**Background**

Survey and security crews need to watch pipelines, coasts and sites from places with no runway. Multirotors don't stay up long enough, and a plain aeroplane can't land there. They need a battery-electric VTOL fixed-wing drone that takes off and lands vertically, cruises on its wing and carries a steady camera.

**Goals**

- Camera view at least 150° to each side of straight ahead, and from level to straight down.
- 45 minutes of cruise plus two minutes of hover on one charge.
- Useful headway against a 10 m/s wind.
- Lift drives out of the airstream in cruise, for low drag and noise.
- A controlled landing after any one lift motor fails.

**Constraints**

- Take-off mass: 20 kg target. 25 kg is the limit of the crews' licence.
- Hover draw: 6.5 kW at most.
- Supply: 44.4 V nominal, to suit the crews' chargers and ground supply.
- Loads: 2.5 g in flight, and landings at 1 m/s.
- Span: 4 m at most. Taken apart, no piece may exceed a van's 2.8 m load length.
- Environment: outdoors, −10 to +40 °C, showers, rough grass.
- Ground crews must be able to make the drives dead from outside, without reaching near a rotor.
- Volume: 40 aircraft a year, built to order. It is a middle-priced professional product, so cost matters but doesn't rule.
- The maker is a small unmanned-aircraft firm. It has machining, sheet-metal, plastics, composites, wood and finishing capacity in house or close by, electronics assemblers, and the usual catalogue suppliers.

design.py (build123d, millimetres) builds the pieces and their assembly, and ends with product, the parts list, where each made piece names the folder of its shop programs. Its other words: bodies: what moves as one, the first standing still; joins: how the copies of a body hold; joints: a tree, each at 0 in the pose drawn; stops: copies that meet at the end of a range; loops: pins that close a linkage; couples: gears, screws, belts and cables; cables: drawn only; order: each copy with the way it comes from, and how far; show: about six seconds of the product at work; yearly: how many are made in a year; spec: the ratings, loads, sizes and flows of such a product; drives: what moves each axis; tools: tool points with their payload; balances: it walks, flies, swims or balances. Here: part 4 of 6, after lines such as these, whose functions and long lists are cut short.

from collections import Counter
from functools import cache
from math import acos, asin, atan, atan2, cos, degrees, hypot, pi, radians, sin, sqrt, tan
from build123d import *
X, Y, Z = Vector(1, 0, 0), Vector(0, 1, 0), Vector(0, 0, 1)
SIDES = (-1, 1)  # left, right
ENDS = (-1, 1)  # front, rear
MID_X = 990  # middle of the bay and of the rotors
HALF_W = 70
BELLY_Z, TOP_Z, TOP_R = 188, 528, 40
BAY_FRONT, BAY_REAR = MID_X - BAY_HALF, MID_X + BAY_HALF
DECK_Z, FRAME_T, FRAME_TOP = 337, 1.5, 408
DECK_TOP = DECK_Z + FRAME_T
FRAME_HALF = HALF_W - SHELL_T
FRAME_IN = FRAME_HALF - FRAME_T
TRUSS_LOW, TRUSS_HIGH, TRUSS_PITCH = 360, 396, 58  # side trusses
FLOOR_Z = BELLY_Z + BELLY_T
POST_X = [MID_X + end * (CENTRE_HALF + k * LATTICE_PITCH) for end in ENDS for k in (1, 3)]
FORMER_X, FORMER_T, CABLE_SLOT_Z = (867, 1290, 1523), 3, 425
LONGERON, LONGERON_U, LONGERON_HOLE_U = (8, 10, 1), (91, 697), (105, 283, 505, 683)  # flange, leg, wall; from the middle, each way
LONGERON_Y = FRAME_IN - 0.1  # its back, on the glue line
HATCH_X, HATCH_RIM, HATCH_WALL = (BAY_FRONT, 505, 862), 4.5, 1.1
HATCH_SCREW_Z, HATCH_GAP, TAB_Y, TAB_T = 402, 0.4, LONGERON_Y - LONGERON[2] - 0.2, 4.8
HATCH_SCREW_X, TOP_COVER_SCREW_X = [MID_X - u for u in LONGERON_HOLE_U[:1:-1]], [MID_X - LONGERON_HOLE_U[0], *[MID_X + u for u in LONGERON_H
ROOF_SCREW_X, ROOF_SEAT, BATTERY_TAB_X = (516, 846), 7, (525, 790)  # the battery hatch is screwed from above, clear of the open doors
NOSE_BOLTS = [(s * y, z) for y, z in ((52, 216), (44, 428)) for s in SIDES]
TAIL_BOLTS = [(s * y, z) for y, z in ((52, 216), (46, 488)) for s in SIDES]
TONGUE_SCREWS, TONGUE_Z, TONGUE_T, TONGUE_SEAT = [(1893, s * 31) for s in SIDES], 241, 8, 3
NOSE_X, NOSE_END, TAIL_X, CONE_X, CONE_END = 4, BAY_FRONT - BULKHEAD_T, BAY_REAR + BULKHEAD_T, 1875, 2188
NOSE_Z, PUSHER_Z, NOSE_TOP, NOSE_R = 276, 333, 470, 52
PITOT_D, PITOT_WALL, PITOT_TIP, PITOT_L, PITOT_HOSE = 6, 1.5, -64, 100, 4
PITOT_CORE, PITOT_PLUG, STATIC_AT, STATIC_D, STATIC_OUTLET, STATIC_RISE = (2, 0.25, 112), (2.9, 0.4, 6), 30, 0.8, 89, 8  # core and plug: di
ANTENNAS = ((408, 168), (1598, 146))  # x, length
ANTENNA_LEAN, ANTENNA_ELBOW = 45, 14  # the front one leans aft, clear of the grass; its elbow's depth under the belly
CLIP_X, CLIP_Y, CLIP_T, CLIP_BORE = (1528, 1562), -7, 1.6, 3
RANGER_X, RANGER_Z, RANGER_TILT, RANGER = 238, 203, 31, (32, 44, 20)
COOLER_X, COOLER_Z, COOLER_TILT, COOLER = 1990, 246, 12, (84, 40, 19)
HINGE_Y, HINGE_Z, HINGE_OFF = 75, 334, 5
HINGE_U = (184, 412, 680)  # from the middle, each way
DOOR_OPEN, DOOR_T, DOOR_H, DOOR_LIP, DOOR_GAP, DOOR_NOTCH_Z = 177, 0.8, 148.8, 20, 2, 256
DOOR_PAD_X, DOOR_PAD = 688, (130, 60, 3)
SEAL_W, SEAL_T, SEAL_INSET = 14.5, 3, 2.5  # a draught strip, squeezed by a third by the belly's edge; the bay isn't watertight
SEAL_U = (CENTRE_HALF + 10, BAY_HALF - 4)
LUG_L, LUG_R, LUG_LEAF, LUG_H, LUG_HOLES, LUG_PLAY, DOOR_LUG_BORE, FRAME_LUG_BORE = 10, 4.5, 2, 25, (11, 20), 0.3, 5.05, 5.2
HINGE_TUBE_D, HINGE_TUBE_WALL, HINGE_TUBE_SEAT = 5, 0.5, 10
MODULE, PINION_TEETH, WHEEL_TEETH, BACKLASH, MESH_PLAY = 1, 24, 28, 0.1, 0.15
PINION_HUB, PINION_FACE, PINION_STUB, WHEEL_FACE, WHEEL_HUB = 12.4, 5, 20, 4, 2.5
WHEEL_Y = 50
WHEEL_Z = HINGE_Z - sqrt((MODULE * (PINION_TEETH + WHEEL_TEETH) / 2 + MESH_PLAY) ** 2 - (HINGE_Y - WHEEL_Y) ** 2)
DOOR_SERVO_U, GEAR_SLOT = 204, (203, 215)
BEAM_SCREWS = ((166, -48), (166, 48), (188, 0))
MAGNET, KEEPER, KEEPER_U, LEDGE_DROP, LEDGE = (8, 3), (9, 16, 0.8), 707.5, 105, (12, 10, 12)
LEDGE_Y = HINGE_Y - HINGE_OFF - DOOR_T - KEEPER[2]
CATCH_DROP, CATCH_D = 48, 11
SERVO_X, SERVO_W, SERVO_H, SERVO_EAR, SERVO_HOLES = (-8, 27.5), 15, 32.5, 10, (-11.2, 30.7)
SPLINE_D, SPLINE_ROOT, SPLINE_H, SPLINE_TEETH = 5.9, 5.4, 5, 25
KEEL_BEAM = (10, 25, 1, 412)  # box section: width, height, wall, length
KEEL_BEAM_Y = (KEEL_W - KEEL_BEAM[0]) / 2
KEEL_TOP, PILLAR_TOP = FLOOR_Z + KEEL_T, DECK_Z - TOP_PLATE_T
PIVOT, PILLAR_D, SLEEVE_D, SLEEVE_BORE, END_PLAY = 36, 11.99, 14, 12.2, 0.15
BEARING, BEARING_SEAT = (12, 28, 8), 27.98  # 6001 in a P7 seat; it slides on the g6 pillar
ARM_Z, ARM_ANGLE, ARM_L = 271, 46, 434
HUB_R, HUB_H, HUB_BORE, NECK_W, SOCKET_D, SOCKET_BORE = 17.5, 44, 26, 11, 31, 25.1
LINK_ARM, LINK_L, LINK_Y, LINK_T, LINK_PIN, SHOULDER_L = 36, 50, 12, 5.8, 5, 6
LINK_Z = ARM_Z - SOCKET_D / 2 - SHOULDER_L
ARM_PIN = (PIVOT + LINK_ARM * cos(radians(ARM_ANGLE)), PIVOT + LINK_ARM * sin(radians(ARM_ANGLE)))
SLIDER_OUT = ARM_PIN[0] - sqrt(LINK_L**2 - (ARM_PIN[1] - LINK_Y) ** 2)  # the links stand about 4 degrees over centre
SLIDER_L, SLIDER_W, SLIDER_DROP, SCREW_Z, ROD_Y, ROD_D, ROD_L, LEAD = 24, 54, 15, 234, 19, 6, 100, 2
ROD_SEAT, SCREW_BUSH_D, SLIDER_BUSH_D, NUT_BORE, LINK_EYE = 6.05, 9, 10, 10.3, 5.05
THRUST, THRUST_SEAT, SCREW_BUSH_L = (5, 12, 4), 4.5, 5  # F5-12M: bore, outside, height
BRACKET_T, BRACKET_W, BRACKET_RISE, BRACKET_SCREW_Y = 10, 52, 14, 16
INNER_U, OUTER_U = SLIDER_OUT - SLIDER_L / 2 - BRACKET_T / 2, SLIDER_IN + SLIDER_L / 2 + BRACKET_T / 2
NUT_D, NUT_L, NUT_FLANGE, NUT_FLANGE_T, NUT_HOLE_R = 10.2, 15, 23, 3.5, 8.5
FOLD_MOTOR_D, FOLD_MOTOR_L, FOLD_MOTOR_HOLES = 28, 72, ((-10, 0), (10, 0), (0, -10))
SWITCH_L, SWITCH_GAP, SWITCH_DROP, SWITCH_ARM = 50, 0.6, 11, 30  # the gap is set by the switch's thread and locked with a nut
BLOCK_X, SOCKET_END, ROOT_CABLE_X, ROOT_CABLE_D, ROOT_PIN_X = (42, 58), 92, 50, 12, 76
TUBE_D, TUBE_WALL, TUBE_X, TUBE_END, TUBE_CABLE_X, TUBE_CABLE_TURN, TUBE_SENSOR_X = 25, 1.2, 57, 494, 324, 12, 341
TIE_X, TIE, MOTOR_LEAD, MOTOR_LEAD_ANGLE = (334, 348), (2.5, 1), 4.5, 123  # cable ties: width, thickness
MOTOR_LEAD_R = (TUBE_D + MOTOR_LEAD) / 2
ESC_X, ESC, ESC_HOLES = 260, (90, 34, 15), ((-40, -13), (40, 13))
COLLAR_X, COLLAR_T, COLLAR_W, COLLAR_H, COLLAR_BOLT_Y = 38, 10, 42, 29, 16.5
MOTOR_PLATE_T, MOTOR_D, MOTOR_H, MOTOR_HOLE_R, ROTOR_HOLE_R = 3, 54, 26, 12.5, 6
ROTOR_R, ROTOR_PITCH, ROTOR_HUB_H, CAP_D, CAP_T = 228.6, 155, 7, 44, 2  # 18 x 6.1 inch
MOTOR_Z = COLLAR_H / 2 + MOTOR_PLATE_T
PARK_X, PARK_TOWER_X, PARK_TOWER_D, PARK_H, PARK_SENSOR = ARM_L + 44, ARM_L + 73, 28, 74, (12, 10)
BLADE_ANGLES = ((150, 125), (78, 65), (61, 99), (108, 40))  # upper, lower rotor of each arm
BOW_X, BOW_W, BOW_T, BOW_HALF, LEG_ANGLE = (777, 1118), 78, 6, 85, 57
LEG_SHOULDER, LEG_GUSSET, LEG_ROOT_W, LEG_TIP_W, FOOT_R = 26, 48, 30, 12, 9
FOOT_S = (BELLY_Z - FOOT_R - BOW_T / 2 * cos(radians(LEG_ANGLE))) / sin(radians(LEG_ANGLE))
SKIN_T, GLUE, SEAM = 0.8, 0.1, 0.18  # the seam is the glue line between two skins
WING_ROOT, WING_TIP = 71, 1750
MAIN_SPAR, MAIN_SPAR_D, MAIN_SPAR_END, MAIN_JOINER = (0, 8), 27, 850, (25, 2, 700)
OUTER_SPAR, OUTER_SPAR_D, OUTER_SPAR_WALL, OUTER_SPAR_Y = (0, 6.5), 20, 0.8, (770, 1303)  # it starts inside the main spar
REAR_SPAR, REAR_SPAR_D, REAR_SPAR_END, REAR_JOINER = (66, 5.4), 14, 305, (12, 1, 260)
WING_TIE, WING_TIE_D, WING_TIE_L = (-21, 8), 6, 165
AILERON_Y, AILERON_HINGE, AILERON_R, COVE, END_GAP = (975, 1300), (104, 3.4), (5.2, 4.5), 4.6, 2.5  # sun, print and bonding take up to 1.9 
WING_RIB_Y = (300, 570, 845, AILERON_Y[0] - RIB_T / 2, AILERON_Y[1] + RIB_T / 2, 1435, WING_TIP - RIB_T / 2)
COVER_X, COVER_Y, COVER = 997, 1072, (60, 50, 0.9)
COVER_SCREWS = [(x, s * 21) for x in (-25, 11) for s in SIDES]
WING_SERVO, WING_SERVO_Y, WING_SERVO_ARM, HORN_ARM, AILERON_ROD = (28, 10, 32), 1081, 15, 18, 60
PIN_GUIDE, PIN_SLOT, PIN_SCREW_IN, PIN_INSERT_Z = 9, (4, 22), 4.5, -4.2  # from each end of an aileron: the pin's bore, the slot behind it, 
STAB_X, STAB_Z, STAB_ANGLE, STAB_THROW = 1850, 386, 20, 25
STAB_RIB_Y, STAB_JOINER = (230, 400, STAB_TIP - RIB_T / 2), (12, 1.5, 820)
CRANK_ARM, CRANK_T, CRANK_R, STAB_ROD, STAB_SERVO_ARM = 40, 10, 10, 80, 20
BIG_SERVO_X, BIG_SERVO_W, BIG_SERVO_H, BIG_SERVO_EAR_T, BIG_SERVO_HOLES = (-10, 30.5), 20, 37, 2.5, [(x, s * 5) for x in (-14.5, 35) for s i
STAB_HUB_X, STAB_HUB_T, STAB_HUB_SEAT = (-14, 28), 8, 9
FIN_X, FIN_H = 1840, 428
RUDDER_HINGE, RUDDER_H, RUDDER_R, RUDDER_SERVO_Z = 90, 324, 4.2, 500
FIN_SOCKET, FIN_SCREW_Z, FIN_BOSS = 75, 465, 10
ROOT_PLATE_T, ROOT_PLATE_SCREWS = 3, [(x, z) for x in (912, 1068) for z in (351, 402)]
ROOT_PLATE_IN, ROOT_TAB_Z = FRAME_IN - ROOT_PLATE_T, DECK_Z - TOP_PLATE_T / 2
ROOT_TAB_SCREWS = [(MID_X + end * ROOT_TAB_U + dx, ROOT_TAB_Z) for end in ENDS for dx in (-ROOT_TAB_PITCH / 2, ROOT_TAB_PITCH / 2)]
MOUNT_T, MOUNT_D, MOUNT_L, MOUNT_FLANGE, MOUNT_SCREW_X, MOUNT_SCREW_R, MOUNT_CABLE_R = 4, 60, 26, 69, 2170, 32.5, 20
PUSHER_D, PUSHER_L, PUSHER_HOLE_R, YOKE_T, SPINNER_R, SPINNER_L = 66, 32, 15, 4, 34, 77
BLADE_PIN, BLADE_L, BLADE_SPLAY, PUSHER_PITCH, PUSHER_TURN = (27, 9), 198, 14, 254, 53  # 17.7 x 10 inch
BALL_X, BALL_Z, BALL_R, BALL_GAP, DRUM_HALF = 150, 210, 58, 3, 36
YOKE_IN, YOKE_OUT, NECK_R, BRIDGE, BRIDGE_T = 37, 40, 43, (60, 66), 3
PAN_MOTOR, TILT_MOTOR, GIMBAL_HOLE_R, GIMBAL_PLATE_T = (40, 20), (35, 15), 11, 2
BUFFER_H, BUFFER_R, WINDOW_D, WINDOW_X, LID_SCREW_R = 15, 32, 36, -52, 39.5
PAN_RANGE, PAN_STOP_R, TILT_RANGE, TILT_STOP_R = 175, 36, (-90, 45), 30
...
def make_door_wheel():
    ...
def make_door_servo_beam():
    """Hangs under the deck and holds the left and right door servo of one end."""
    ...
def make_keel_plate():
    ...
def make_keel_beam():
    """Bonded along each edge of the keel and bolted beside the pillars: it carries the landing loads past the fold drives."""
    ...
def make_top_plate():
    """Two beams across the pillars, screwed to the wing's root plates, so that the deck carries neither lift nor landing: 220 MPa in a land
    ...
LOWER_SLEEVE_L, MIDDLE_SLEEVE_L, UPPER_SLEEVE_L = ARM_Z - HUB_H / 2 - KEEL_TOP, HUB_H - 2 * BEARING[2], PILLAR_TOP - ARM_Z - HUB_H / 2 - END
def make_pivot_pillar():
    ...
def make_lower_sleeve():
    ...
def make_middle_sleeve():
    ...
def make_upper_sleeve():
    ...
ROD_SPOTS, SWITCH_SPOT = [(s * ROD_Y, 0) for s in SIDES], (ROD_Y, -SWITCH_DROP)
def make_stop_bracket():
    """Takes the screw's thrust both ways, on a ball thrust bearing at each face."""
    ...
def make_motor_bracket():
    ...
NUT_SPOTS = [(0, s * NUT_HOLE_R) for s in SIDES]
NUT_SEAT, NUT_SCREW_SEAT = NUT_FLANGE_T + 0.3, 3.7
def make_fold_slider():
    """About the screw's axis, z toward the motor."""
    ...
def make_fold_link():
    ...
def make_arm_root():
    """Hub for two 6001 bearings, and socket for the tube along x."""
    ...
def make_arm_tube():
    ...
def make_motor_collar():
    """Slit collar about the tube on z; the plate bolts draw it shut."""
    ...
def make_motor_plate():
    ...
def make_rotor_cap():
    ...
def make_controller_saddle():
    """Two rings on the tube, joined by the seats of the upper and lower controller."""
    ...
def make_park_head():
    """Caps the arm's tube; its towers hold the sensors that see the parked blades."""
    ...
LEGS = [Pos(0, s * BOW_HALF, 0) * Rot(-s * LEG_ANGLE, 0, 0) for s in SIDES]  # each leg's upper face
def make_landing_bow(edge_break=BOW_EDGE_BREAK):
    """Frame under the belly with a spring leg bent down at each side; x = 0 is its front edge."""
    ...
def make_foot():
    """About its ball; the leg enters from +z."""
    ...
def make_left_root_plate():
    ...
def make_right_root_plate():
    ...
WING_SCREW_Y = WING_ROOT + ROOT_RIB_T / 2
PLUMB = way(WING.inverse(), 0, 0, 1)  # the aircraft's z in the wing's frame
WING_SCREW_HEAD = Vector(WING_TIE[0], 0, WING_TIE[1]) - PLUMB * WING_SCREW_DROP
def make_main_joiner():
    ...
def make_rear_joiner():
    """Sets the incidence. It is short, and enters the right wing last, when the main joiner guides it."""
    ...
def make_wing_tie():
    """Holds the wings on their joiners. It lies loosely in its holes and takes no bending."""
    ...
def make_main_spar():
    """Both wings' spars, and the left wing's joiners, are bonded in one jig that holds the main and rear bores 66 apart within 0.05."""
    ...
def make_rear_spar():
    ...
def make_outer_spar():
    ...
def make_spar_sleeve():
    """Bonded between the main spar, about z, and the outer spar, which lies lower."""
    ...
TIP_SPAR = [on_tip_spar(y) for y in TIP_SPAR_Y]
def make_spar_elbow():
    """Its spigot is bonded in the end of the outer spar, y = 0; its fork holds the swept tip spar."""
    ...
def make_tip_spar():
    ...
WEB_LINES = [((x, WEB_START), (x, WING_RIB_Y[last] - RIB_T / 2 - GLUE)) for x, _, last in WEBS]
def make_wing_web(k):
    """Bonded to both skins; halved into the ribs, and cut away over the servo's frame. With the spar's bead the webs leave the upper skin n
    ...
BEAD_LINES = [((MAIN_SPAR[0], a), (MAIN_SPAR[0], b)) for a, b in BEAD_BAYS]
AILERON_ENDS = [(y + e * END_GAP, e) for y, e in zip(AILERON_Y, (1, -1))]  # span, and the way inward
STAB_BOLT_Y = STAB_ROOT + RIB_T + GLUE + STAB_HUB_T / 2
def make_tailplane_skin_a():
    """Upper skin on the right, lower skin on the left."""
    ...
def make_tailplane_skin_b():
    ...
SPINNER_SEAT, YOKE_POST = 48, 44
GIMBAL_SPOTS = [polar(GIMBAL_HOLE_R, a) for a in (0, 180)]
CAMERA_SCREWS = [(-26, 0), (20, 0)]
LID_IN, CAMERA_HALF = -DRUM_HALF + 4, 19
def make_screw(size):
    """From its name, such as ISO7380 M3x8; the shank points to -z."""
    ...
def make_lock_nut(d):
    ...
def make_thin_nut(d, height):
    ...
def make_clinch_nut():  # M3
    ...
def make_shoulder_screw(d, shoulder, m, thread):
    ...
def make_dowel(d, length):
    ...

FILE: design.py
def make_cable_clip():
    """About its screw; the cable runs along x."""
    eye = CLIP_BORE / 2 + CLIP_T / 2
    with BuildPart() as clip:
        add([brick(both(8), (CLIP_Y, 4.5), (0, CLIP_T)), peg((-4, CLIP_Y, eye), X, 2 * eye, 8)])
        cut(peg((-4, CLIP_Y, eye), X, CLIP_BORE, 8), peg((0, 0, 0), Z, 3.3, CLIP_T))
    return clip.part


def make_cable_tie():
    """Round the arm's tube, on z, and the leads of both motors."""
    width, t = TIE
    leads = [polar(MOTOR_LEAD_R, MOTOR_LEAD_ANGLE + turn) for turn in (0, 180)]
    with BuildSketch() as bundle:
        discs((TUBE_D + GLUE / 2, [(0, 0)]), (MOTOR_LEAD + GLUE, leads))
        make_hull()
    with BuildPart() as tie:
        with BuildSketch():
            offset(bundle.sketch, t)
            with Locations((TUBE_D / 2 + 2, 0)):
                Rectangle(3.5, 4.5)
            add(bundle.sketch, mode=Mode.SUBTRACT)
        extrude(amount=width / 2, both=True)
    return tie.part


def make_rivet(d, grip):
    head = [(0.875 * d, 0), (0.7 * d, 0.35 * d), (0.3 * d, 0.57 * d), (0, 0.6 * d)]
    return turned([*[(r, -grip - z) for r, z in head[::-1]], (d / 2, -grip), (d / 2, 0), *head])


def make_insert(m, length):
    return turned([(m / 2, -length), (m / 2 + 0.5, -length), (m / 2 + 0.5, 0), (m / 2, 0)])


def make_sintered_bush(d, bore, length):  # sold oversize for its reamed seat; drawn as pressed in
    return tube(d, bore, length)


def make_flanged_bush():  # 12 x 14 x 9
    return turned([(6.03, -8), (7, -8), (7, 0), (10, 0), (10, 1), (6.03, 1)])


def make_grommet(d, length):
    """Lines a hole of diameter d; its flange lies on z = 0."""
    bore, r = d / 2 - GROMMET_WALL, (d - GLUE) / 2
    return turned([(bore, -length), (r, -length), (r, 0), (d / 2 + 1, 0), (d / 2 + 1, 1), (bore, 1)])


def make_grommet_strip():
    with BuildPart() as strip:
        for grow, height in ((0, -FRAME_T - 1), (1.5, 1)):
            with BuildSketch():
                RectangleRounded(DECK_WINDOW[0] + 2 * grow, DECK_WINDOW[1] + 2 * grow, 4 + grow)
                RectangleRounded(DECK_WINDOW[0] - 2 * GROMMET_WALL, DECK_WINDOW[1] - 2 * GROMMET_WALL, 4 - GROMMET_WALL, mode=Mode.SUBTRACT)
            extrude(amount=height)
    return strip.part


def make_buffer():  # 15 x 15 M4, stud toward -z; the turret rings at 34 Hz on four, the avionics at 39, the rotors turn at 85 to 140
    return turned([(0, -10), (2, -10), (2, 0), (7.5, 0), (7.5, 1.2), (4, 3.5), (4, 8), (7.5, BUFFER_H - 1.2), (7.5, BUFFER_H), (2, BUFFER_H), (2, BUFFER_H - 5.5), (0, BUFFER_H - 5.5)])


def motor_base(d, height, spots, m, shaft):
    """Base and wound stator of an outrunner, standing on z = 0."""
    with BuildPart() as base:
        add(turned([(shaft / 2, 0), (d / 2 - 2, 0), (d / 2 - 1, 5.5), (d / 2 - 3, 5.5), (d / 2 - 3, height - 5.5), (shaft / 2, height - 5.5)]))
        cut(*[peg((x, y, 0), Z, m, 6) for x, y in spots])
    return base.part


def motor_bell(d, height, spots, m, shaft, bore=0, pilot=0):
    """Magnet bell on its shaft; what it drives sits on z = height."""
    with BuildPart() as bell:
        add(turned([(bore / 2, 1), (shaft / 2 - 0.02, 1), (shaft / 2 - 0.02, height - 5.2), (d / 2 - 2.6, height - 5.2), (d / 2 - 2.6, 6), (d / 2, 6), (d / 2, height - 2), (d / 2 - 2, height), (bore / 2, height)]))
        cut(*[peg((x, y, height), -Z, m, 5.2) for x, y in spots])
        if pilot:
            add(peg((0, 0, height), Z, pilot, 8))
            cut(*[peg((*polar(0.32 * d, a), height), -Z, 0.2 * d, 5.2) for a in range(30, 360, 60)])
    return bell.part


LIFT_SPOTS, ROTOR_SPOTS = [polar(MOTOR_HOLE_R, a) for a in CROSS], [(s * ROTOR_HOLE_R, 0) for s in SIDES]
PUSHER_SPOTS, YOKE_SPOTS = [polar(PUSHER_HOLE_R, a) for a in CROSS], [(0, s * 11) for s in SIDES]


def blade_section(at, out, flight, thrust, r, chord, thick, pitch):
    """Section of a blade that travels along flight and pulls along thrust."""
    angle = atan2(pitch, 2 * pi * r)
    lead = flight * cos(angle) + thrust * sin(angle)
    up = out.cross(lead).normalized() * (thick / 2)
    a, b = at + lead * (chord / 2), at - lead * (chord / 2)
    return Wire([Edge.make_three_point_arc(a, at + up, b), Edge.make_three_point_arc(b, at - up, a)])


@cache
def make_rotor(hand):
    """Two blades on x; hand 1 lifts when it turns counter-clockwise."""
    rows = [(10, 19, 6, 0), (28, 21, 5.4, 30), (60, 36, 4.2, 130), (95, 41, 3.4, ROTOR_PITCH), (135, 37, 2.8, ROTOR_PITCH), (175, 29, 2.2, ROTOR_PITCH), (210, 20, 1.6, ROTOR_PITCH), (ROTOR_R, 9, 1, ROTOR_PITCH)]
    blade = Solid.make_loft([blade_section(Vector(r, 0, ROTOR_HUB_H / 2), X, Y * hand, Z, r, *rest) for r, *rest in rows], True)
    with BuildPart() as rotor:
        add([peg((0, 0, 0), Z, 30, ROTOR_HUB_H), blade, blade.rotate(Axis.Z, 180)])
        cut(peg((0, 0, 0), Z, 4.05, ROTOR_HUB_H), *[peg((x, y, 0), Z, 3.2, ROTOR_HUB_H) for x, y in ROTOR_SPOTS])
    return rotor.part


BLADE_ROOT = 5  # half thickness


def make_pusher_yoke():
    """Back plate, post for the spinner, and a fork with its pin for each blade."""
    x, z = BLADE_PIN
    with BuildPart() as yoke:
        add(turned([(4.03, 0), (SPINNER_R, 0), (SPINNER_R, YOKE_T), (5, YOKE_T), (5, YOKE_T + YOKE_POST), (1.5, YOKE_T + YOKE_POST), (1.5, YOKE_T + YOKE_POST - 10), (0, YOKE_T + YOKE_POST - 10), (0, 9), (4.03, 9)]))
        add([brick((s * 4, s * (x + 3.5)), both(15), (YOKE_T, z + 12)) for s in SIDES] + [peg((0, 0, YOKE_T), Z, 14, 17).cut(peg((0, 0, 0), Z, 8.06, 9))])
        for turn in (0, 180):
            root = Rot(0, 0, turn) * Pos(x, 0, z) * Rot(0, BLADE_SPLAY, 0)
            cut(root * brick((-BLADE_ROOT - 0.02, 30), both(8.4), (0, 30)), Rot(0, 0, turn) * brick((x - BLADE_ROOT - 0.3, 40), both(8.4), (YOKE_T, z + 1.3)))
        add([peg((s * x, -7, z), Y, 3, 14) for s in SIDES])
        cut(*[peg((u, v, 0), Z, 3.2, YOKE_T) for u, v in YOKE_SPOTS])
    return yoke.part


def make_pusher_blade():
    """About its pin on y, pointing along z."""
    rows = [(34, 7.6, 6), (60, 26, 5), (95, 35, 3.8), (140, 31, 2.8), (178, 20, 1.8), (BLADE_L, 8, 1)]
    with BuildPart() as blade:
        with BuildSketch(Plane.XZ):
            Circle(BLADE_ROOT - 0.02)
            Polygon((-BLADE_ROOT, 0), (BLADE_ROOT, 0), (BLADE_ROOT, 18), (3.9, 36), (-3.9, 36), (-BLADE_ROOT, 18), align=None)
            Circle(1.53, mode=Mode.SUBTRACT)
        extrude(amount=4, both=True)
        add(Solid.make_loft([blade_section(Z * r, Z, -Y, X, r + BLADE_PIN[0], chord, thick, PUSHER_PITCH) for r, chord, thick in rows], True))
    return blade.part


def make_controller(size, holes):
    """Finned motor controller with a lug for each screw."""
    length, width, height = size
    with BuildPart() as case:
        with BuildSketch():
            RectangleRounded(length, width, 3)
            discs((3.2, holes), mode=Mode.SUBTRACT)
        extrude(amount=2)
        add(brick(both(length - 18), both(width), (1, height)))
        cut(*[brick(both(length), (y - 1.4, y + 1.4), (height - 4, height)) for y in steps(5 - width / 2, width / 2 - 5, 5)])
    return case.part


def make_servo_case():
    with BuildPart() as case:
        add([brick(SERVO_X, both(SERVO_W), (-SERVO_H, 0)), brick((SERVO_HOLES[0] - 2.8, SERVO_HOLES[1] + 2.8), both(SERVO_W), (-SERVO_EAR, 2 - SERVO_EAR))])
        cut(peg((0, 0, 0), -Z, 4.04, 6), *[peg((x, 0, -SERVO_EAR), Z, 2.4, 2) for x in SERVO_HOLES])
    return case.part


def make_tailplane_servo_case():
    with BuildPart() as case:
        with BuildSketch(Plane.XY.offset(-SERVO_EAR)):
            pockets((BIG_SERVO_HOLES[0][0] - 3, BIG_SERVO_HOLES[-1][0] + 3, *both(BIG_SERVO_W)), r=1.5)
            discs((4.2, BIG_SERVO_HOLES), mode=Mode.SUBTRACT)
        extrude(amount=BIG_SERVO_EAR_T)
        add(brick(BIG_SERVO_X, both(BIG_SERVO_W), (-BIG_SERVO_H, 0)))
        cut(peg((0, 0, 0), -Z, 4.04, 6))
    return case.part


def make_servo_spline():
    with BuildPart() as shaft:
        with BuildSketch(Plane.XY.offset(0.1)):
            Polygon(*spline(), align=None)
        extrude(amount=SPLINE_H - 0.1)
        add(peg((0, 0, -5.9), Z, 4, 6))
        cut(peg((0, 0, 0.5), Z, 3, SPLINE_H))
    return shaft.part


def make_servo_arm(length, face):
    """Output shaft with its arm on x; the arm's outer face lies at z = face."""
    with BuildPart() as arm:
        with BuildSketch(Plane.XY.offset(face)):
            discs((8, [(0, 0)]), (5.6, [(length, 0)]))
            make_hull()
            discs((2, [(length, 0)]), mode=Mode.SUBTRACT)
        extrude(amount=-3)
        add(peg((0, 0, -5.9), Z, 4, 5.9 + face))
    return arm.part


def make_wing_servo_case():
    length, width, height = WING_SERVO
    with BuildPart() as case:
        add(brick((-7, length - 7), both(width), (-height, 0)))
        cut(peg((0, 0, 0), -Z, 4.04, 6))
    return case.part


def make_fold_motor():
    """Gear motor with encoder, its face on z = 0."""
    with BuildPart() as motor:
        r = FOLD_MOTOR_D / 2
        add(turned([(4.02, 0), (r, 0), (r, 26), (r - 0.5, 26), (r - 0.5, FOLD_MOTOR_L - 10), (r - 2, FOLD_MOTOR_L - 10), (r - 2, FOLD_MOTOR_L), (0, FOLD_MOTOR_L), (0, 12), (4.02, 12)]))
        cut(*[peg((x, y, 0), Z, 3, 7) for x, y in FOLD_MOTOR_HOLES])
    return motor.part


SCREW_SHOULDER = INNER_U + BRACKET_T / 2 - THRUST_SEAT + THRUST[2]
SCREW_NUT_U = INNER_U - BRACKET_T / 2 - THRUST[2]
SCREW_END = [u - OUTER_U - BRACKET_T / 2 for u in (SCREW_NUT_U - 8, SCREW_NUT_U + 2, SCREW_SHOULDER)]  # tip, end of the M5 thread, shoulder


def make_lead_screw():
    """Its shank slides in the gearhead's output, which so takes no thrust."""
    tip, threaded, shoulder = SCREW_END
    return turned([(0, tip), (2.5, tip), (2.5, threaded), (2.49, threaded), (2.49, shoulder), (4, shoulder), (4, 11.4), (0, 11.4)])


def make_lead_nut():
    with BuildPart() as nut:
        add(turned([(4.03, NUT_FLANGE_T - NUT_L), (NUT_D / 2, NUT_FLANGE_T - NUT_L), (NUT_D / 2, 0), (NUT_FLANGE / 2, 0), (NUT_FLANGE / 2, NUT_FLANGE_T), (4.03, NUT_FLANGE_T)]))
        cut(*[peg((x, y, 0), Z, 3, NUT_FLANGE_T) for x, y in NUT_SPOTS])
    return nut.part


def make_box(length, width, height, r=3, holes=()):
    with BuildPart() as case:
        with BuildSketch():
            RectangleRounded(length, width, r)
        extrude(amount=height)
        chamfer(case.edges().group_by(Axis.Z)[-1], 0.8)
        if holes:
            cut(*holes)
    return case.part


CAMERA_X = (-30, 30)


def make_camera():
    with BuildPart() as camera:
        add([brick(CAMERA_X, both(2 * CAMERA_HALF), both(36)), peg((CAMERA_X[0], 0, 0), -X, 28, 9)])
        cut(*[peg((x, -CAMERA_HALF, z), Y, 3, 5) for x, z in CAMERA_SCREWS])
    return camera.part


def make_antenna(length, lean=0):
    """Whip on an SMA bulkhead socket; it hangs from z = 0, or leans aft below an elbow."""
    root = [(5, 0), (3.175, 0), (3.175, 9), (0, 9)]
    if not lean:
        return turned([(0, -length), (2.4, -length), (3, -26), (5, -22), *root])
    stem = turned([(0, -ANTENNA_ELBOW), (5, -ANTENNA_ELBOW), *root])
    whip = turned([(0, ANTENNA_ELBOW - length), (2.4, ANTENNA_ELBOW - length), (3, -12), (5, -8), (5, 0), (0, 0)])
    with BuildPart() as antenna:
        add(stem)
        add(peg((0, -5.5, -ANTENNA_ELBOW), Y, 12, 11))
        add(Pos(0, 0, -ANTENNA_ELBOW) * Rot(0, -lean, 0) * whip)
    return antenna.part


def make_panel_socket(size):
    """With its plug in it; its flange lies on z = 0."""
    length, width, behind, before, screw_x, rim = size
    with BuildPart() as plug:
        with BuildSketch(Plane.XY.offset(-behind)):
            RectangleRounded(length, width, 2)
        extrude(amount=behind + before)
        with BuildSketch():
            RectangleRounded(2 * screw_x + 8, width + 2 * rim, 3)
            discs((3.4, [(end * screw_x, 0) for end in ENDS]), mode=Mode.SUBTRACT)
        extrude(amount=FLANGE_T)
    return plug.part


def make_strap():
    width, t, overlap = STRAP
    top = TRAY_T + BATTERY[2]
    with BuildPart() as strap:
        with BuildSketch(Plane.YZ):
            pockets((-BATTERY[1] - t, BATTERY[1] + t, 2 - t, top + t), r=t + 0.1)
            pockets((*both(overlap), top, top + 2 * t), r=0.5)
            pockets((-BATTERY[1], BATTERY[1], 2, top), r=0.1, mode=Mode.SUBTRACT)
        extrude(amount=width / 2, both=True)
    return strap.part


# ---- Places

def on_sides(spots, y):
    """Screws along y into both sides of the fuselage, at (x, z)."""
    return [place((x, s * y, z), s * Y) for s in SIDES for x, z in spots]


def from_above(spots, z):
    return [Pos(x, y, z) for x, y in spots]


def from_below(spots, z):
    return [Pos(x, y, z) * FLIP for x, y in spots]


def on_frame(xs):
    """On the inner faces of the frame's sides, with y outward."""
    return [Pos(x, s * FRAME_IN, 0) * Rot(0, 0, 90 - 90 * s) for s in SIDES for x in xs]


def inside(frames, *places):
    return [frame * p for frame in frames for p in places]


ALONG_X = place((0, 0, 0), X, Y)
PIVOTS = [(MID_X + end * PIVOT, s * PIVOT) for end, s in CORNERS]
DRIVES = [half * Pos(0, 0, SCREW_Z) * ALONG_X for half in HALVES]  # z runs along the screw toward its motor
SLIDERS = inside(DRIVES, Pos(0, 0, SLIDER_OUT))
FOLD_MOTORS = inside(DRIVES, Pos(0, 0, OUTER_U + BRACKET_T / 2))
SLIDER_PINS = [Vector(MID_X + end * SLIDER_OUT, s * LINK_Y, LINK_Z) for end, s in CORNERS]
ARM_PINS = [Vector(MID_X + end * ARM_PIN[0], s * ARM_PIN[1], LINK_Z) for end, s in CORNERS]
PIVOT_BEARINGS = inside(ARMS, Pos(0, 0, HUB_H / 2 - BEARING[2]), Pos(0, 0, -HUB_H / 2))
UP_DOWN = (Location(), FLIP)
MOTORS = inside(ARMS, *[turn * Pos(ARM_L, 0, MOTOR_Z) for turn in UP_DOWN])
ROTOR_TURNS = [(angle - turn + 90) % 180 - 90 for turn, angles in zip(ARM_TURNS, BLADE_ANGLES) for angle in angles]  # from the parked angle
BELLS = [motor * Rot(0, 0, turn * (1 - 2 * (k % 2))) for k, (motor, turn) in enumerate(zip(MOTORS, ROTOR_TURNS))]
HANDS = [end * s * level for end, s in CORNERS for level in (1, -1)]
CONTROLLERS = inside(ARMS, *[turn * Pos(ESC_X, 0, COLLAR_H / 2) for turn in UP_DOWN])
COLLAR_BOLTS = [(ARM_L + e * COLLAR_X, s * COLLAR_BOLT_Y) for e, s in CORNERS]
DOOR_CORNERS = [(end, s) for s in SIDES for end in ENDS]  # left front, left rear, right front, right rear
MESHES = [Vector(0, s * (WHEEL_Y - HINGE_Y), WHEEL_Z - HINGE_Z) for _, s in DOOR_CORNERS]
DOOR_SERVOS = [place((MID_X + end * DOOR_SERVO_U, s * WHEEL_Y, WHEEL_Z), end * X, -s * Y) for end, s in DOOR_CORNERS]
WHEELS = [place(point(servo, z=0.5 + WHEEL_HUB), end * X, -mesh) * Rot(0, 0, 180 / WHEEL_TEETH) for servo, (end, _), mesh in zip(DOOR_SERVOS, DOOR_CORNERS, MESHES)]
PINIONS = [place((MID_X + end * (HINGE_U[0] + LUG_PLAY / 2 + LUG_L), s * HINGE_Y, HINGE_Z), end * X, mesh) for (end, s), mesh in zip(DOOR_CORNERS, MESHES)]
WING_SERVOS = [place((WING_SERVO_X, s * WING_SERVO_Y, WING_SERVO_Z), s * Y, -X) for s in SIDES]
WING_ARMS = [place(servo.position, s * Y, -Z) for servo, s in zip(WING_SERVOS, SIDES)]
ARM_PIN_AT = [Vector(WING_SERVO_X, s * HORN_FACE_Y, WING_SERVO_Z - WING_SERVO_ARM) for s in SIDES]
HORN_PIN_AT = [HORN_PIN + Y * s * HORN_FACE_Y for s in SIDES]
AILERON_AT = WING * Pos(AILERON_HINGE[0], 0, AILERON_HINGE[1])
AILERON_HINGES = [AILERON_AT * place((0, s * (y - e * END_GAP), 0), s * e * Y) for s in SIDES for y, e in AILERON_ENDS]  # on the ribs' faces, z into the aileron
PIN_SCREWS = [AILERON_AT * Pos(0, s * (y + e * PIN_SCREW_IN), 0) * FLIP for s in SIDES for y, e in AILERON_ENDS]
CRANK_SCREW_TIP = -sqrt((STAB_JOINER[0] / 2 - STAB_JOINER[1]) ** 2 - 1.17**2)  # on the joiner's far wall
CRANK_REACH = point(CRANK, *CRANK_PIN, STAB_SERVO.position.Y) - STAB_SERVO.position
SERVO_ARM_TURN = degrees(acos((STAB_SERVO_ARM**2 + CRANK_REACH.length**2 - STAB_ROD**2) / (2 * STAB_SERVO_ARM * CRANK_REACH.length)))
STAB_ARM = place(STAB_SERVO.position, Y, CRANK_REACH) * Rot(0, 0, -SERVO_ARM_TURN)
STAB_PINS = [point(STAB_ARM, STAB_SERVO_ARM, 0, 6), point(CRANK, *CRANK_PIN, CRANK_T / 2)]
RUDDER_SERVO = place((FIN_X + RUDDER_HINGE, 0, RUDDER_SERVO_Z), Z, Y)
PUSHER_BELL = PUSHER * Rot(0, 0, PUSHER_TURN)
YOKE = PUSHER_BELL * Pos(0, 0, PUSHER_L)
BLADES = [YOKE * Rot(0, 0, turn) * Pos(BLADE_PIN[0], 0, BLADE_PIN[1]) * Rot(0, 90, 0) for turn in (0, 180)]
PAN = Pos(BALL_X, 0, GIMBAL_PLATE_Z) * FLIP
TILT = place((BALL_X, YOKE_IN, BALL_Z), -Y, X)
TILT_BEARING = place((BALL_X, -DRUM_HALF, BALL_Z), Y)
TRAY_TOP = AVIONICS_Z + AVIONICS[2]
MODULES = {"Autopilot": ((456, 32), (86, 42, 24)), "Radio": ((456, -33), (80, 44, 18)), "Airspeed sensor": ((519, 0), (18, 22, 10)), "Flight regulator": ((376, 30), (20, 50, 22)), "Fold regulator": ((376, -30), (20, 50, 22)),
           "Supply diodes": ((400, 0), (18, 30, 10))}
ON_TRAY = {name: Pos(*at, TRAY_TOP) for name, (at, _) in MODULES.items()}
ESC_WELL = COOLER_AT * Pos(0, 0, COOLER[2]) * FLIP
WING_RIBS = range(len(WING_RIB_Y))
PITOT = place((PITOT_TIP, 0, NOSE_Z), X, Z)
CATCHES = [place((MID_X + end * KEEPER_U, s * (HALF_W + GLUE), CATCH_AT.Z), s * Y, -s * X) for end, s in DOOR_CORNERS]
THRUST_SEATS = inside(DRIVES, Pos(0, 0, SCREW_SHOULDER - THRUST[2]), Pos(0, 0, SCREW_NUT_U + THRUST[2]) * FLIP)  # z runs away from the bracket
KEEL_BOLTS = [(MID_X + end * PIVOT, s * KEEL_BEAM_Y) for end, s in CORNERS]
CLIPS = [(x, 0) for x in CLIP_X]
CHEEKS = [place(BALL.position, s * Y, -s * X) for s in SIDES]
TILT_PIN = BALL * place((0, -YOKE_OUT, 0), -Y, X)
COUPLING = RUDDER_SERVO * Pos(0, 0, SPLINE_H - WHEEL_SEAT)
ARMING_PLUG = Pos(PLUG_X, 0, ROOF_SEATS[1].Z) * Rot(0, 0, 90)
TAIL_PLUG = place((BAY_REAR, *TAIL_SOCKET), -X, Y)

SCREWS = {  # name: size, places; all that go into metal threads are set with thread lock
    "Keel screw": ("ISO10642 M5x16", from_below(PIVOTS, FLOOR_Z)),
    "Pillar screw": ("ISO7380 M5x20", from_above(PIVOTS, DECK_TOP)),
    "Bracket screw": ("ISO10642 M4x12", inside(HALVES, *from_below([(u, s * BRACKET_SCREW_Y) for u in (INNER_U, OUTER_U) for s in SIDES], FLOOR_Z))),
    "Fold motor screw": ("ISO10642 M3x16", inside(DRIVES, *from_below(FOLD_MOTOR_HOLES, OUTER_U - BRACKET_T / 2))),
    "Nut screw": ("ISO4762 M3x20", inside(SLIDERS, *from_below(NUT_SPOTS, NUT_SCREW_SEAT - SLIDER_L / 2))),
    "Motor screw": ("ISO7380 M3x8", inside(MOTORS, *from_below(LIFT_SPOTS, -MOTOR_PLATE_T))),
    "Collar bolt": ("ISO4762 M3x40", inside(ARMS, *from_above(COLLAR_BOLTS, MOTOR_Z))),
    "Rotor screw": ("ISO7380 M3x14", inside(BELLS, *from_above(ROTOR_SPOTS, MOTOR_H + ROTOR_HUB_H + CAP_T))),
    "Controller screw": ("TAPPING 2.9x9.5", inside(CONTROLLERS, *from_above(ESC_HOLES, 2)) + inside([ESC_WELL], *from_above(COOLER_SCREWS, 2))),
    "Hinge screw": ("ISO7380 M3x6", on_sides(HINGE_SCREWS, HALF_W + LUG_LEAF)),
    "Shell screw": ("TAPPING 2.9x9.5", on_sides(END_SCREWS, HALF_W) + from_below(BELLY_SCREWS, BELLY_Z)),
    "Beam screw": ("TAPPING 2.9x9.5", inside(HALVES, *from_above(BEAM_SCREWS, DECK_TOP))),
    "Tray screw": ("TAPPING 2.9x6.5", from_below(TRAY_SCREWS, DECK_Z)),
    "Cone screw": ("ISO7380 M3x8", inside(TONGUE_SEATS, Pos(0, 0, TONGUE_SEAT))),
    "Tail hatch screw": ("ISO7380 M3x6", TAIL_HATCH_SEATS),
    "Tail servo screw": ("ISO7380 M3x8", inside(STAB_SERVO_SEATS, Pos(0, 0, BIG_SERVO_EAR_T))),
    "Servo screw": ("TAPPING 2.2x6.5", inside([*DOOR_SERVOS, RUDDER_SERVO], *from_above([(x, 0) for x in SERVO_HOLES], 2 - SERVO_EAR))),
    "Cover screw": ("TAPPING 2.2x6.5", from_below([(COVER_X + x, s * COVER_Y + y) for s in SIDES for x, y in COVER_SCREWS], UNDER_Z)),
    "Lid screw": ("TAPPING 2.2x6.5", [BALL * place((x, 2 - DRUM_HALF, z), -Y) for x, z in LID_SCREWS]),
    "Socket screw": ("ISO7380 M3x6", from_above(GROUND_SCREWS, DECK_TOP + FLANGE_T)),
    "Plug screw": ("TAPPING 2.9x9.5", from_above(PLUG_SCREWS, ROOF_SEATS[1].Z + FLANGE_T) + [place((BAY_REAR - FLANGE_T, y, z), -X) for y, z in TAIL_SOCKET_SCREWS]),
    "Keel beam bolt": ("ISO10642 M3x35", from_below(KEEL_BOLTS, FLOOR_Z)),
    "Clip screw": ("ISO7380 M3x8", from_below(CLIPS, BELLY_Z)),
    "Roof screw": ("ISO7380 M3x10", [Pos(seat + Z * (ROOF_SEAT - 1)) for seat in ROOF_SEATS]),
    "Turret screw": ("ISO4762 M2x4", inside(CHEEKS, *from_above(CHEEK_SCREWS, YOKE_OUT + CHEEK_FLOOR)) + inside([TILT_PIN], *from_above(TILT_PIN_SCREWS, 1))),
    "Tilt stop screw": ("TAPPING 2.9x9.5", [BALL * place((0, YOKE_OUT, -TILT_STOP_R), Y)]),
    "Wheel screw": ("ISO7380 M3x6", inside(WHEELS, Pos(0, 0, WHEEL_FACE))),
    "Post screw": ("ISO7380 M3x8", from_above([(x, 0) for x in POST_X], DECK_TOP) + from_below([(x, 0) for x in POST_X], BELLY_Z)),
    "Hatch screw": ("ISO7380 M3x8", on_sides(HATCH_SCREWS, HALF_W)),
    "Board screw": ("ISO7380 M3x6", from_above(STANDOFFS, BOARD_Z + BOARD_T)),
    "Bow screw": ("ISO7380 M4x12", from_below(GEAR_SCREWS, BELLY_Z - BOW_T)),
    "Root plate screw": ("ISO7380 M4x6", on_sides(ROOT_PLATE_SCREWS, HALF_W)),
    "Root tab screw": ("ISO10642 M3x12", on_sides(ROOT_TAB_SCREWS, FRAME_IN)),
    "Bulkhead screw": ("ISO7380 M4x12", [place((BAY_FRONT, y, z), X) for y, z in NOSE_BOLTS] + [place((BAY_REAR, y, z), -X) for y, z in TAIL_BOLTS]),
    "Buffer screw": ("ISO7380 M4x6", from_below([(BALL_X + x, y) for x, y in BUFFER_SPOTS], GIMBAL_PLATE_Z) + from_below(AVIONICS_FEET, DECK_Z)),
    "Gimbal screw": ("ISO10642 M2.5x6", inside([PAN], *from_above(GIMBAL_SPOTS, PAN_MOTOR[1] + BRIDGE_T)) + inside([TILT], *from_below(GIMBAL_SPOTS, YOKE_IN - YOKE_OUT), *from_above(GIMBAL_SPOTS, TILT_MOTOR[1] + 2.5))),

    "Pan motor screw": ("ISO7380 M2.5x6", inside([PAN], *from_below(GIMBAL_SPOTS, -GIMBAL_PLATE_T))),
    "Camera screw": ("ISO7380 M3x8", [BALL * place((x, 13 - DRUM_HALF, z), -Y) for x, z in CAMERA_SCREWS]),
    "Mount screw": ("ISO7380 M3x6", [place(Vector(MOUNT_SCREW_X, 0, PUSHER_Z) + Vector(0, *polar(MOUNT_SCREW_R, a)), (0, *polar(1, a))) for a in (0, 90, 180, 270)]),
    "Pusher screw": ("ISO7380 M4x8", inside([PUSHER], *from_below(PUSHER_SPOTS, -MOUNT_T))),
    "Yoke screw": ("ISO7380 M3x8", inside([YOKE], *from_above(YOKE_SPOTS, YOKE_T))),
    "Spinner screw": ("ISO4762 M3x12", [YOKE * Pos(0, 0, YOKE_T + SPINNER_SEAT)]),
    "Crank screw": ("ISO7380 M3x16", [place((STAB_X + CRANK_SCREW_TIP + 16, 0, STAB_Z), X)]),
    "Fin screw": ("ISO7380 M3x20", [place((FIN_X, FIN_BOSS, FIN_SCREW_Z), Y)]),
    "Tailplane bolt": ("ISO7380 M3x16", [STAB * Pos(0, s * STAB_BOLT_Y, -STAB_HUB_SEAT) * FLIP for s in SIDES]),
    "Wing screw": ("ISO7380 M3x25", [WING * place(WING_SCREW_HEAD + Y * s * WING_SCREW_Y, -PLUMB) for s in SIDES]),
}


def screws(name):
    size, places = SCREWS[name]
    return [p * make_screw(size) for p in places]


def copies(piece, places):
    return [p * piece for p in places]


if __name__ == "__main__":
    O = Location()
    wing_ribs = [[WING * Pos(0, s * WING_RIB_Y[k], 0) for s in SIDES] for k in WING_RIBS]
    wing_webs = [[WING * web_frame(*line, s) for s in SIDES] for line in WEB_LINES]
    spar_beads = [[WING * web_frame(*line, s) for s in SIDES] for line in BEAD_LINES]
    stab_ribs = [[STAB * Pos(0, s * y, 0) for s in SIDES] for y in STAB_RIB_Y]
    skin_a, skin_b = make_tailplane_skin_a(), make_tailplane_skin_b()
    assembly = Compound(children=[
        O * make_lattice_frame(),  # Lattice frame-1
        *copies(make_clinch_nut(), [place((x, s * FRAME_IN, z), -s * Y) for s in SIDES for x, z in HINGE_SCREWS] + from_below(GROUND_SCREWS, DECK_Z)),  # Clinch nut
        *copies(make_longeron(), [place((MID_X + end * sum(LONGERON_U) / 2 + s * LONGERON_L / 2, s * LONGERON_Y, TRUSS_HIGH), -s * X, -s * Y) for end, s in CORNERS]),  # Longeron
        *copies(make_side_panel(), [Pos(0, -HALF_W, 0), Pos(0, FRAME_HALF, 0)]),  # Side panel
        O * make_top_cover(),  # Top cover-1
        *copies(make_cover_lug(), on_frame(TOP_COVER_SCREW_X)),  # Cover lug
        O * make_cover_sill(),  # Cover sill-1
        O * make_roof_seal(HATCH_X[0], 1),  # Front roof seal-1
        O * make_roof_seal(HATCH_X[1], 1),  # Middle roof seal-1
        O * make_roof_seal(HATCH_X[2], -1),  # Rear roof seal-1
        O * make_avionics_hatch(),  # Avionics hatch-1
        O * make_battery_hatch(),  # Battery hatch-1
        O * make_plug_bridge(),  # Plug bridge-1
        *copies(make_insert(3, 4), on_sides(HATCH_SCREWS, TAB_Y) + [Pos(seat) for seat in ROOF_SEATS]),  # Hatch insert
        *screws("Hatch screw"),  # Hatch screw
        *screws("Roof screw"),  # Roof screw
        O * make_belly(),  # Belly-1
        *copies(make_belly_post(), [Pos(x, 0, FLOOR_Z) for x in POST_X]),  # Belly post
        *screws("Post screw"),  # Post screw
        Pos(BAY_FRONT, 0, 0) * make_nose_bulkhead(),  # Nose bulkhead-1
        Pos(BAY_REAR, 0, 0) * make_tail_bulkhead(),  # Tail bulkhead-1
        *screws("Shell screw"),  # Shell screw
        *copies(make_former(), [Pos(x, 0, 0) for x in FORMER_X]),  # Former
        O * make_nose(),  # Nose-1
        *copies(make_insert(4, 6), [place((NOSE_END, y, z), X) for y, z in NOSE_BOLTS] + [place((TAIL_X, y, z), -X) for y, z in TAIL_BOLTS]),  # Bulkhead insert
        *screws("Bulkhead screw"),  # Bulkhead screw
        PITOT * make_pitot_tube(),  # Pitot tube-1
        PITOT * make_pitot_core(),  # Pitot core-1
        *copies(make_pitot_plug(), [PITOT, PITOT * Pos(0, 0, PITOT_L - PITOT_PLUG[2])]),  # Pitot plug
        RANGER_AT * make_box(*RANGER, r=1.5),  # Rangefinder-1
        Pos(ANTENNAS[0][0], 0, BELLY_Z) * make_antenna(ANTENNAS[0][1], ANTENNA_LEAN),  # Command antenna-1
        Pos(ANTENNAS[1][0], 0, BELLY_Z) * make_antenna(ANTENNAS[1][1]),  # Video antenna-1
        *copies(make_thin_nut(6.35, 2), [Pos(x, 0, FLOOR_Z) for x, _ in ANTENNAS]),  # Antenna nut
        *copies(make_cable_clip(), from_above(CLIPS, FLOOR_Z)),  # Cable clip
        *screws("Clip screw"),  # Clip screw
        *copies(make_landing_bow(), [Pos(x, 0, BELLY_Z) for x in BOW_X]),  # Landing bow
        *screws("Bow screw"),  # Bow screw
        *copies(make_foot(), [Pos(x, 0, BELLY_Z) * leg * place((LEG_TIP_W / 2, s * FOOT_S, -BOW_T / 2), -s * Y, X) for x in BOW_X for s, leg in zip(SIDES, LEGS)]),  # Foot

        *copies(make_door(), DOORS),  # Door
        *copies(make_door_pad(), [door * place((s * (DOOR_PAD_X - MID_X), -HINGE_OFF - DOOR_T, 6 + DOOR_PAD[1] / 2 - DOOR_H), -Y, X) for door, s in zip(DOORS, SIDES)]),  # Door pad
        *copies(make_door_seal(), inside(DOORS, *[Pos(end * sum(SEAL_U) / 2, SEAL_INSET + SEAL_W / 2 - HINGE_OFF - DOOR_LIP, DOOR_T - DOOR_H) for end in ENDS])),  # Door seal
        *copies(make_door_keeper(), [door * place((s * end * KEEPER_U, y, -drop), out, X) for door, s in zip(DOORS, SIDES) for y, drop, out in ((-HINGE_OFF - DOOR_T, LEDGE_DROP, -Y), (-HINGE_OFF, CATCH_DROP, Y)) for end in ENDS]),  # Door keeper
        *copies(make_door_catch(), CATCHES),  # Door catch
        *copies(tube(MAGNET[0], 0, MAGNET[1]), [place((MID_X + end * KEEPER_U, s * (LEDGE_Y - GLUE), HINGE_Z - LEDGE_DROP), -s * Y) for end, s in CORNERS] + inside(CATCHES, CATCH_FACE * Pos(0, 0, -GLUE) * FLIP)),  # Door magnet
        *copies(make_door_lug(), [door * Pos(s * x, 0, 0) for door, s in zip(DOORS, SIDES) for x in DOOR_LUG_X]),  # Door lug
        *copies(make_rivet(3, LUG_LEAF + DOOR_T), [door * place((s * x, -HINGE_OFF - DOOR_T, -h), -Y) for door, s in zip(DOORS, SIDES) for x in DOOR_LUG_X for h in LUG_HOLES]),  # Lug rivet
        *copies(make_frame_lug(), [line * Pos(s * x, 0, 0) * Rot(0, 180, 0) for line, s in zip(HINGE_LINES, SIDES) for x in FIXED_LUG_X]),  # Frame lug
        *screws("Hinge screw"),  # Hinge screw
        *copies(make_hinge_tube(), inside(PINIONS, Pos(0, 0, PINION_L - HINGE_TUBE_SEAT))),  # Hinge tube
        *copies(make_door_pinion(), PINIONS),  # Door pinion
        *copies(make_door_wheel(), WHEELS),  # Door wheel
        *screws("Wheel screw"),  # Wheel screw
        *copies(make_door_servo_beam(), HALVES),  # Door servo beam
        *screws("Beam screw"),  # Beam screw
        *copies(make_servo_case(), [*DOOR_SERVOS, RUDDER_SERVO]),  # Servo
        *copies(make_servo_spline(), [*inside(WHEELS, Pos(0, 0, -0.5 - WHEEL_HUB)), RUDDER_SERVO]),  # Servo spline
        *screws("Servo screw"),  # Servo screw

        Pos(MID_X, 0, FLOOR_Z) * make_keel_plate(),  # Keel plate-1
        *copies(make_keel_beam(), [Pos(MID_X, s * KEEL_BEAM_Y, KEEL_TOP + KEEL_BEAM[1] / 2) * ALONG_X for s in SIDES]),  # Keel beam
        *screws("Keel beam bolt"),  # Keel beam bolt
        Pos(MID_X, 0, PILLAR_TOP) * make_top_plate(),  # Top plate-1
        *copies(make_pivot_pillar(), from_above(PIVOTS, KEEL_TOP)),  # Pivot pillar
        *copies(make_lower_sleeve(), from_above(PIVOTS, KEEL_TOP)),  # Lower sleeve
        *copies(make_middle_sleeve(), from_above(PIVOTS, ARM_Z - MIDDLE_SLEEVE_L / 2)),  # Middle sleeve
        *copies(make_upper_sleeve(), from_above(PIVOTS, ARM_Z + HUB_H / 2)),  # Upper sleeve
        *screws("Keel screw"),  # Keel screw
        *screws("Pillar screw"),  # Pillar screw
        *copies(make_stop_bracket(), inside(DRIVES, Pos(0, 0, INNER_U))),  # Stop bracket
        *copies(make_motor_bracket(), inside(DRIVES, Pos(0, 0, OUTER_U))),  # Motor bracket
        *screws("Bracket screw"),  # Bracket screw
        *copies(make_dowel(ROD_D, ROD_L), inside(DRIVES, *from_above(ROD_SPOTS, (INNER_U + OUTER_U - ROD_L) / 2))),  # Guide rod
        *copies(make_sintered_bush(SCREW_BUSH_D, 5.02, SCREW_BUSH_L), inside(DRIVES, Pos(0, 0, INNER_U - BRACKET_T / 2 + 0.25))),  # Screw bush
        *copies(tube(THRUST[1], THRUST[0] + 0.2, THRUST[2] / 2), THRUST_SEATS),  # Thrust bearing housing washer
        *copies(tube(THRUST[1] - 0.2, THRUST[0], THRUST[2] / 2), inside(THRUST_SEATS, Pos(0, 0, THRUST[2] / 2))),  # Thrust bearing shaft washer
        *copies(make_lock_nut(5), inside(DRIVES, Pos(0, 0, SCREW_NUT_U) * FLIP)),  # Thrust nut
        *copies(make_fold_motor(), FOLD_MOTORS),  # Fold motor
        *screws("Fold motor screw"),  # Fold motor screw
        *copies(make_lead_screw(), FOLD_MOTORS),  # Lead screw
        *copies(make_lead_nut(), inside(SLIDERS, Pos(0, 0, SLIDER_L / 2 - NUT_SEAT))),  # Lead nut
        *screws("Nut screw"),  # Nut screw
        *copies(make_fold_slider(), SLIDERS),  # Fold slider
        *copies(make_sintered_bush(SLIDER_BUSH_D, ROD_D + 0.04, 16), inside(SLIDERS, *from_above(ROD_SPOTS, -8))),  # Slider bush
        *copies(make_fold_link(), [place(a + Z * 0.1, Z, b - a) for a, b in zip(SLIDER_PINS, ARM_PINS)]),  # Fold link
        *copies(make_shoulder_screw(LINK_PIN, SHOULDER_L, 4, 8), [Pos(p) for p in SLIDER_PINS] + [Pos(p + Z * SHOULDER_L) * FLIP for p in ARM_PINS]),  # Link screw
        *copies(tube(5, 0, SWITCH_L), inside(DRIVES, Pos(*SWITCH_SPOT, INNER_U + BRACKET_T / 2 - SWITCH_GAP) * FLIP, Pos(*SWITCH_SPOT, OUTER_U - BRACKET_T / 2 + SWITCH_GAP))
                + inside(ARMS, Pos(SWITCH_ARM, 0, SOCKET_D / 2 + SWITCH_GAP))),  # End switch
        *copies(make_thin_nut(5, 2.5), inside(DRIVES, Pos(*SWITCH_SPOT, INNER_U - BRACKET_T / 2) * FLIP, Pos(*SWITCH_SPOT, OUTER_U + BRACKET_T / 2))
                + inside(ARMS, Pos(SWITCH_ARM, 0, PILLAR_TOP - ARM_Z) * FLIP)),  # Switch nut

        *copies(make_arm_root(), ARMS),  # Arm root
        *copies(tube(BEARING[1], 17.7, BEARING[2]), PIVOT_BEARINGS),  # Pivot bearing outer ring
        *copies(tube(17.1, BEARING[0], BEARING[2]), PIVOT_BEARINGS),  # Pivot bearing inner ring
        *copies(make_arm_tube(), inside(ARMS, place((TUBE_X, 0, 0), X, -Z))),  # Arm tube
        *copies(make_dowel(4, 30), inside(ARMS, place((ROOT_PIN_X, -15, 0), Y))),  # Root pin
        *copies(make_controller_saddle(), inside(ARMS, Pos(ESC_X, 0, 0))),  # Controller saddle
        *copies(make_controller(ESC, ESC_HOLES), CONTROLLERS),  # Lift controller
        *screws("Controller screw"),  # Controller screw
        *copies(make_motor_collar(), inside(ARMS, *[Pos(ARM_L + e * COLLAR_X, 0, 0) * ALONG_X for e in ENDS])),  # Motor collar
        *copies(make_motor_plate(), inside(MOTORS, Pos(0, 0, -MOTOR_PLATE_T))),  # Motor plate
        *screws("Collar bolt"),  # Collar bolt
        *copies(make_lock_nut(3), inside(ARMS, *from_below(COLLAR_BOLTS, -MOTOR_Z)) + from_above(KEEL_BOLTS, KEEL_TOP + KEEL_BEAM[1]) + from_above(CLIPS, FLOOR_Z + CLIP_T)),  # Lock nut
        *copies(motor_base(MOTOR_D, MOTOR_H, LIFT_SPOTS, 3, 8), MOTORS),  # Lift motor stator
        *copies(motor_bell(MOTOR_D, MOTOR_H, ROTOR_SPOTS, 3, 8, pilot=4), BELLS),  # Lift motor bell
        *screws("Motor screw"),  # Motor screw
        *copies(make_rotor(1), [bell * Pos(0, 0, MOTOR_H) for bell, hand in zip(BELLS, HANDS) if hand > 0]),  # Rotor CCW
        *copies(make_rotor(-1), [bell * Pos(0, 0, MOTOR_H) for bell, hand in zip(BELLS, HANDS) if hand < 0]),  # Rotor CW
        *copies(make_rotor_cap(), inside(BELLS, Pos(0, 0, MOTOR_H + ROTOR_HUB_H))),  # Rotor cap
        *screws("Rotor screw"),  # Rotor screw
        *copies(make_park_head(), inside(ARMS, Pos(PARK_X, 0, 0))),  # Park head
        *copies(tube(PARK_SENSOR[0], 0, PARK_SENSOR[1]), inside(ARMS, *[turn * Pos(PARK_TOWER_X, 0, PARK_H / 2 - PARK_SENSOR[1]) for turn in UP_DOWN])),  # Park sensor

        Pos(0, -ROOT_PLATE_IN, 0) * make_left_root_plate(),  # Left root plate-1
        Pos(0, ROOT_PLATE_IN, 0) * make_right_root_plate(),  # Right root plate-1
        *screws("Root tab screw"),  # Root tab screw
        *screws("Root plate screw"),  # Root plate screw
        place(JOINER_HOLES[0][0] - Y * MAIN_JOINER[2] / 2, Y, -X) * make_main_joiner(),  # Main joiner-1
        place(JOINER_HOLES[1][0] - Y * REAR_JOINER[2] / 2, Y) * make_rear_joiner(),  # Rear joiner-1
        *copies(make_main_spar(), [place(JOINER_HOLES[0][0] + Y * s * WING_ROOT, s * Y, -s * X) for s in SIDES]),  # Main spar
        *copies(make_rear_spar(), [place(JOINER_HOLES[1][0] + Y * s * WING_ROOT, s * Y) for s in SIDES]),  # Rear spar
        WING * place((WING_TIE[0], -WING_TIE_L / 2, WING_TIE[1]), Y, PLUMB.cross(Y)) * make_wing_tie(),  # Wing tie-1
        *copies(make_spar_sleeve(), [WING * place((MAIN_SPAR[0], s * OUTER_SPAR_Y[0], MAIN_SPAR[1]), s * Y, Z) for s in SIDES]),  # Spar sleeve
        *copies(make_outer_spar(), [WING * place((OUTER_SPAR[0], s * OUTER_SPAR_Y[0], OUTER_SPAR[1]), s * Y) for s in SIDES]),  # Outer spar
        *copies(make_spar_elbow(), [WING * Pos(OUTER_SPAR[0], s * OUTER_SPAR_Y[1], OUTER_SPAR[1]) * turn for s, turn in zip(SIDES, (FLIP, O))]),  # Spar elbow
        *copies(make_tip_spar(), [WING * web_frame(*TIP_SPAR, s) for s in SIDES]),  # Tip spar
        *copies(make_wing_web(0), wing_webs[0]),  # Wing web A
        *copies(make_wing_web(1), wing_webs[1]),  # Wing web B
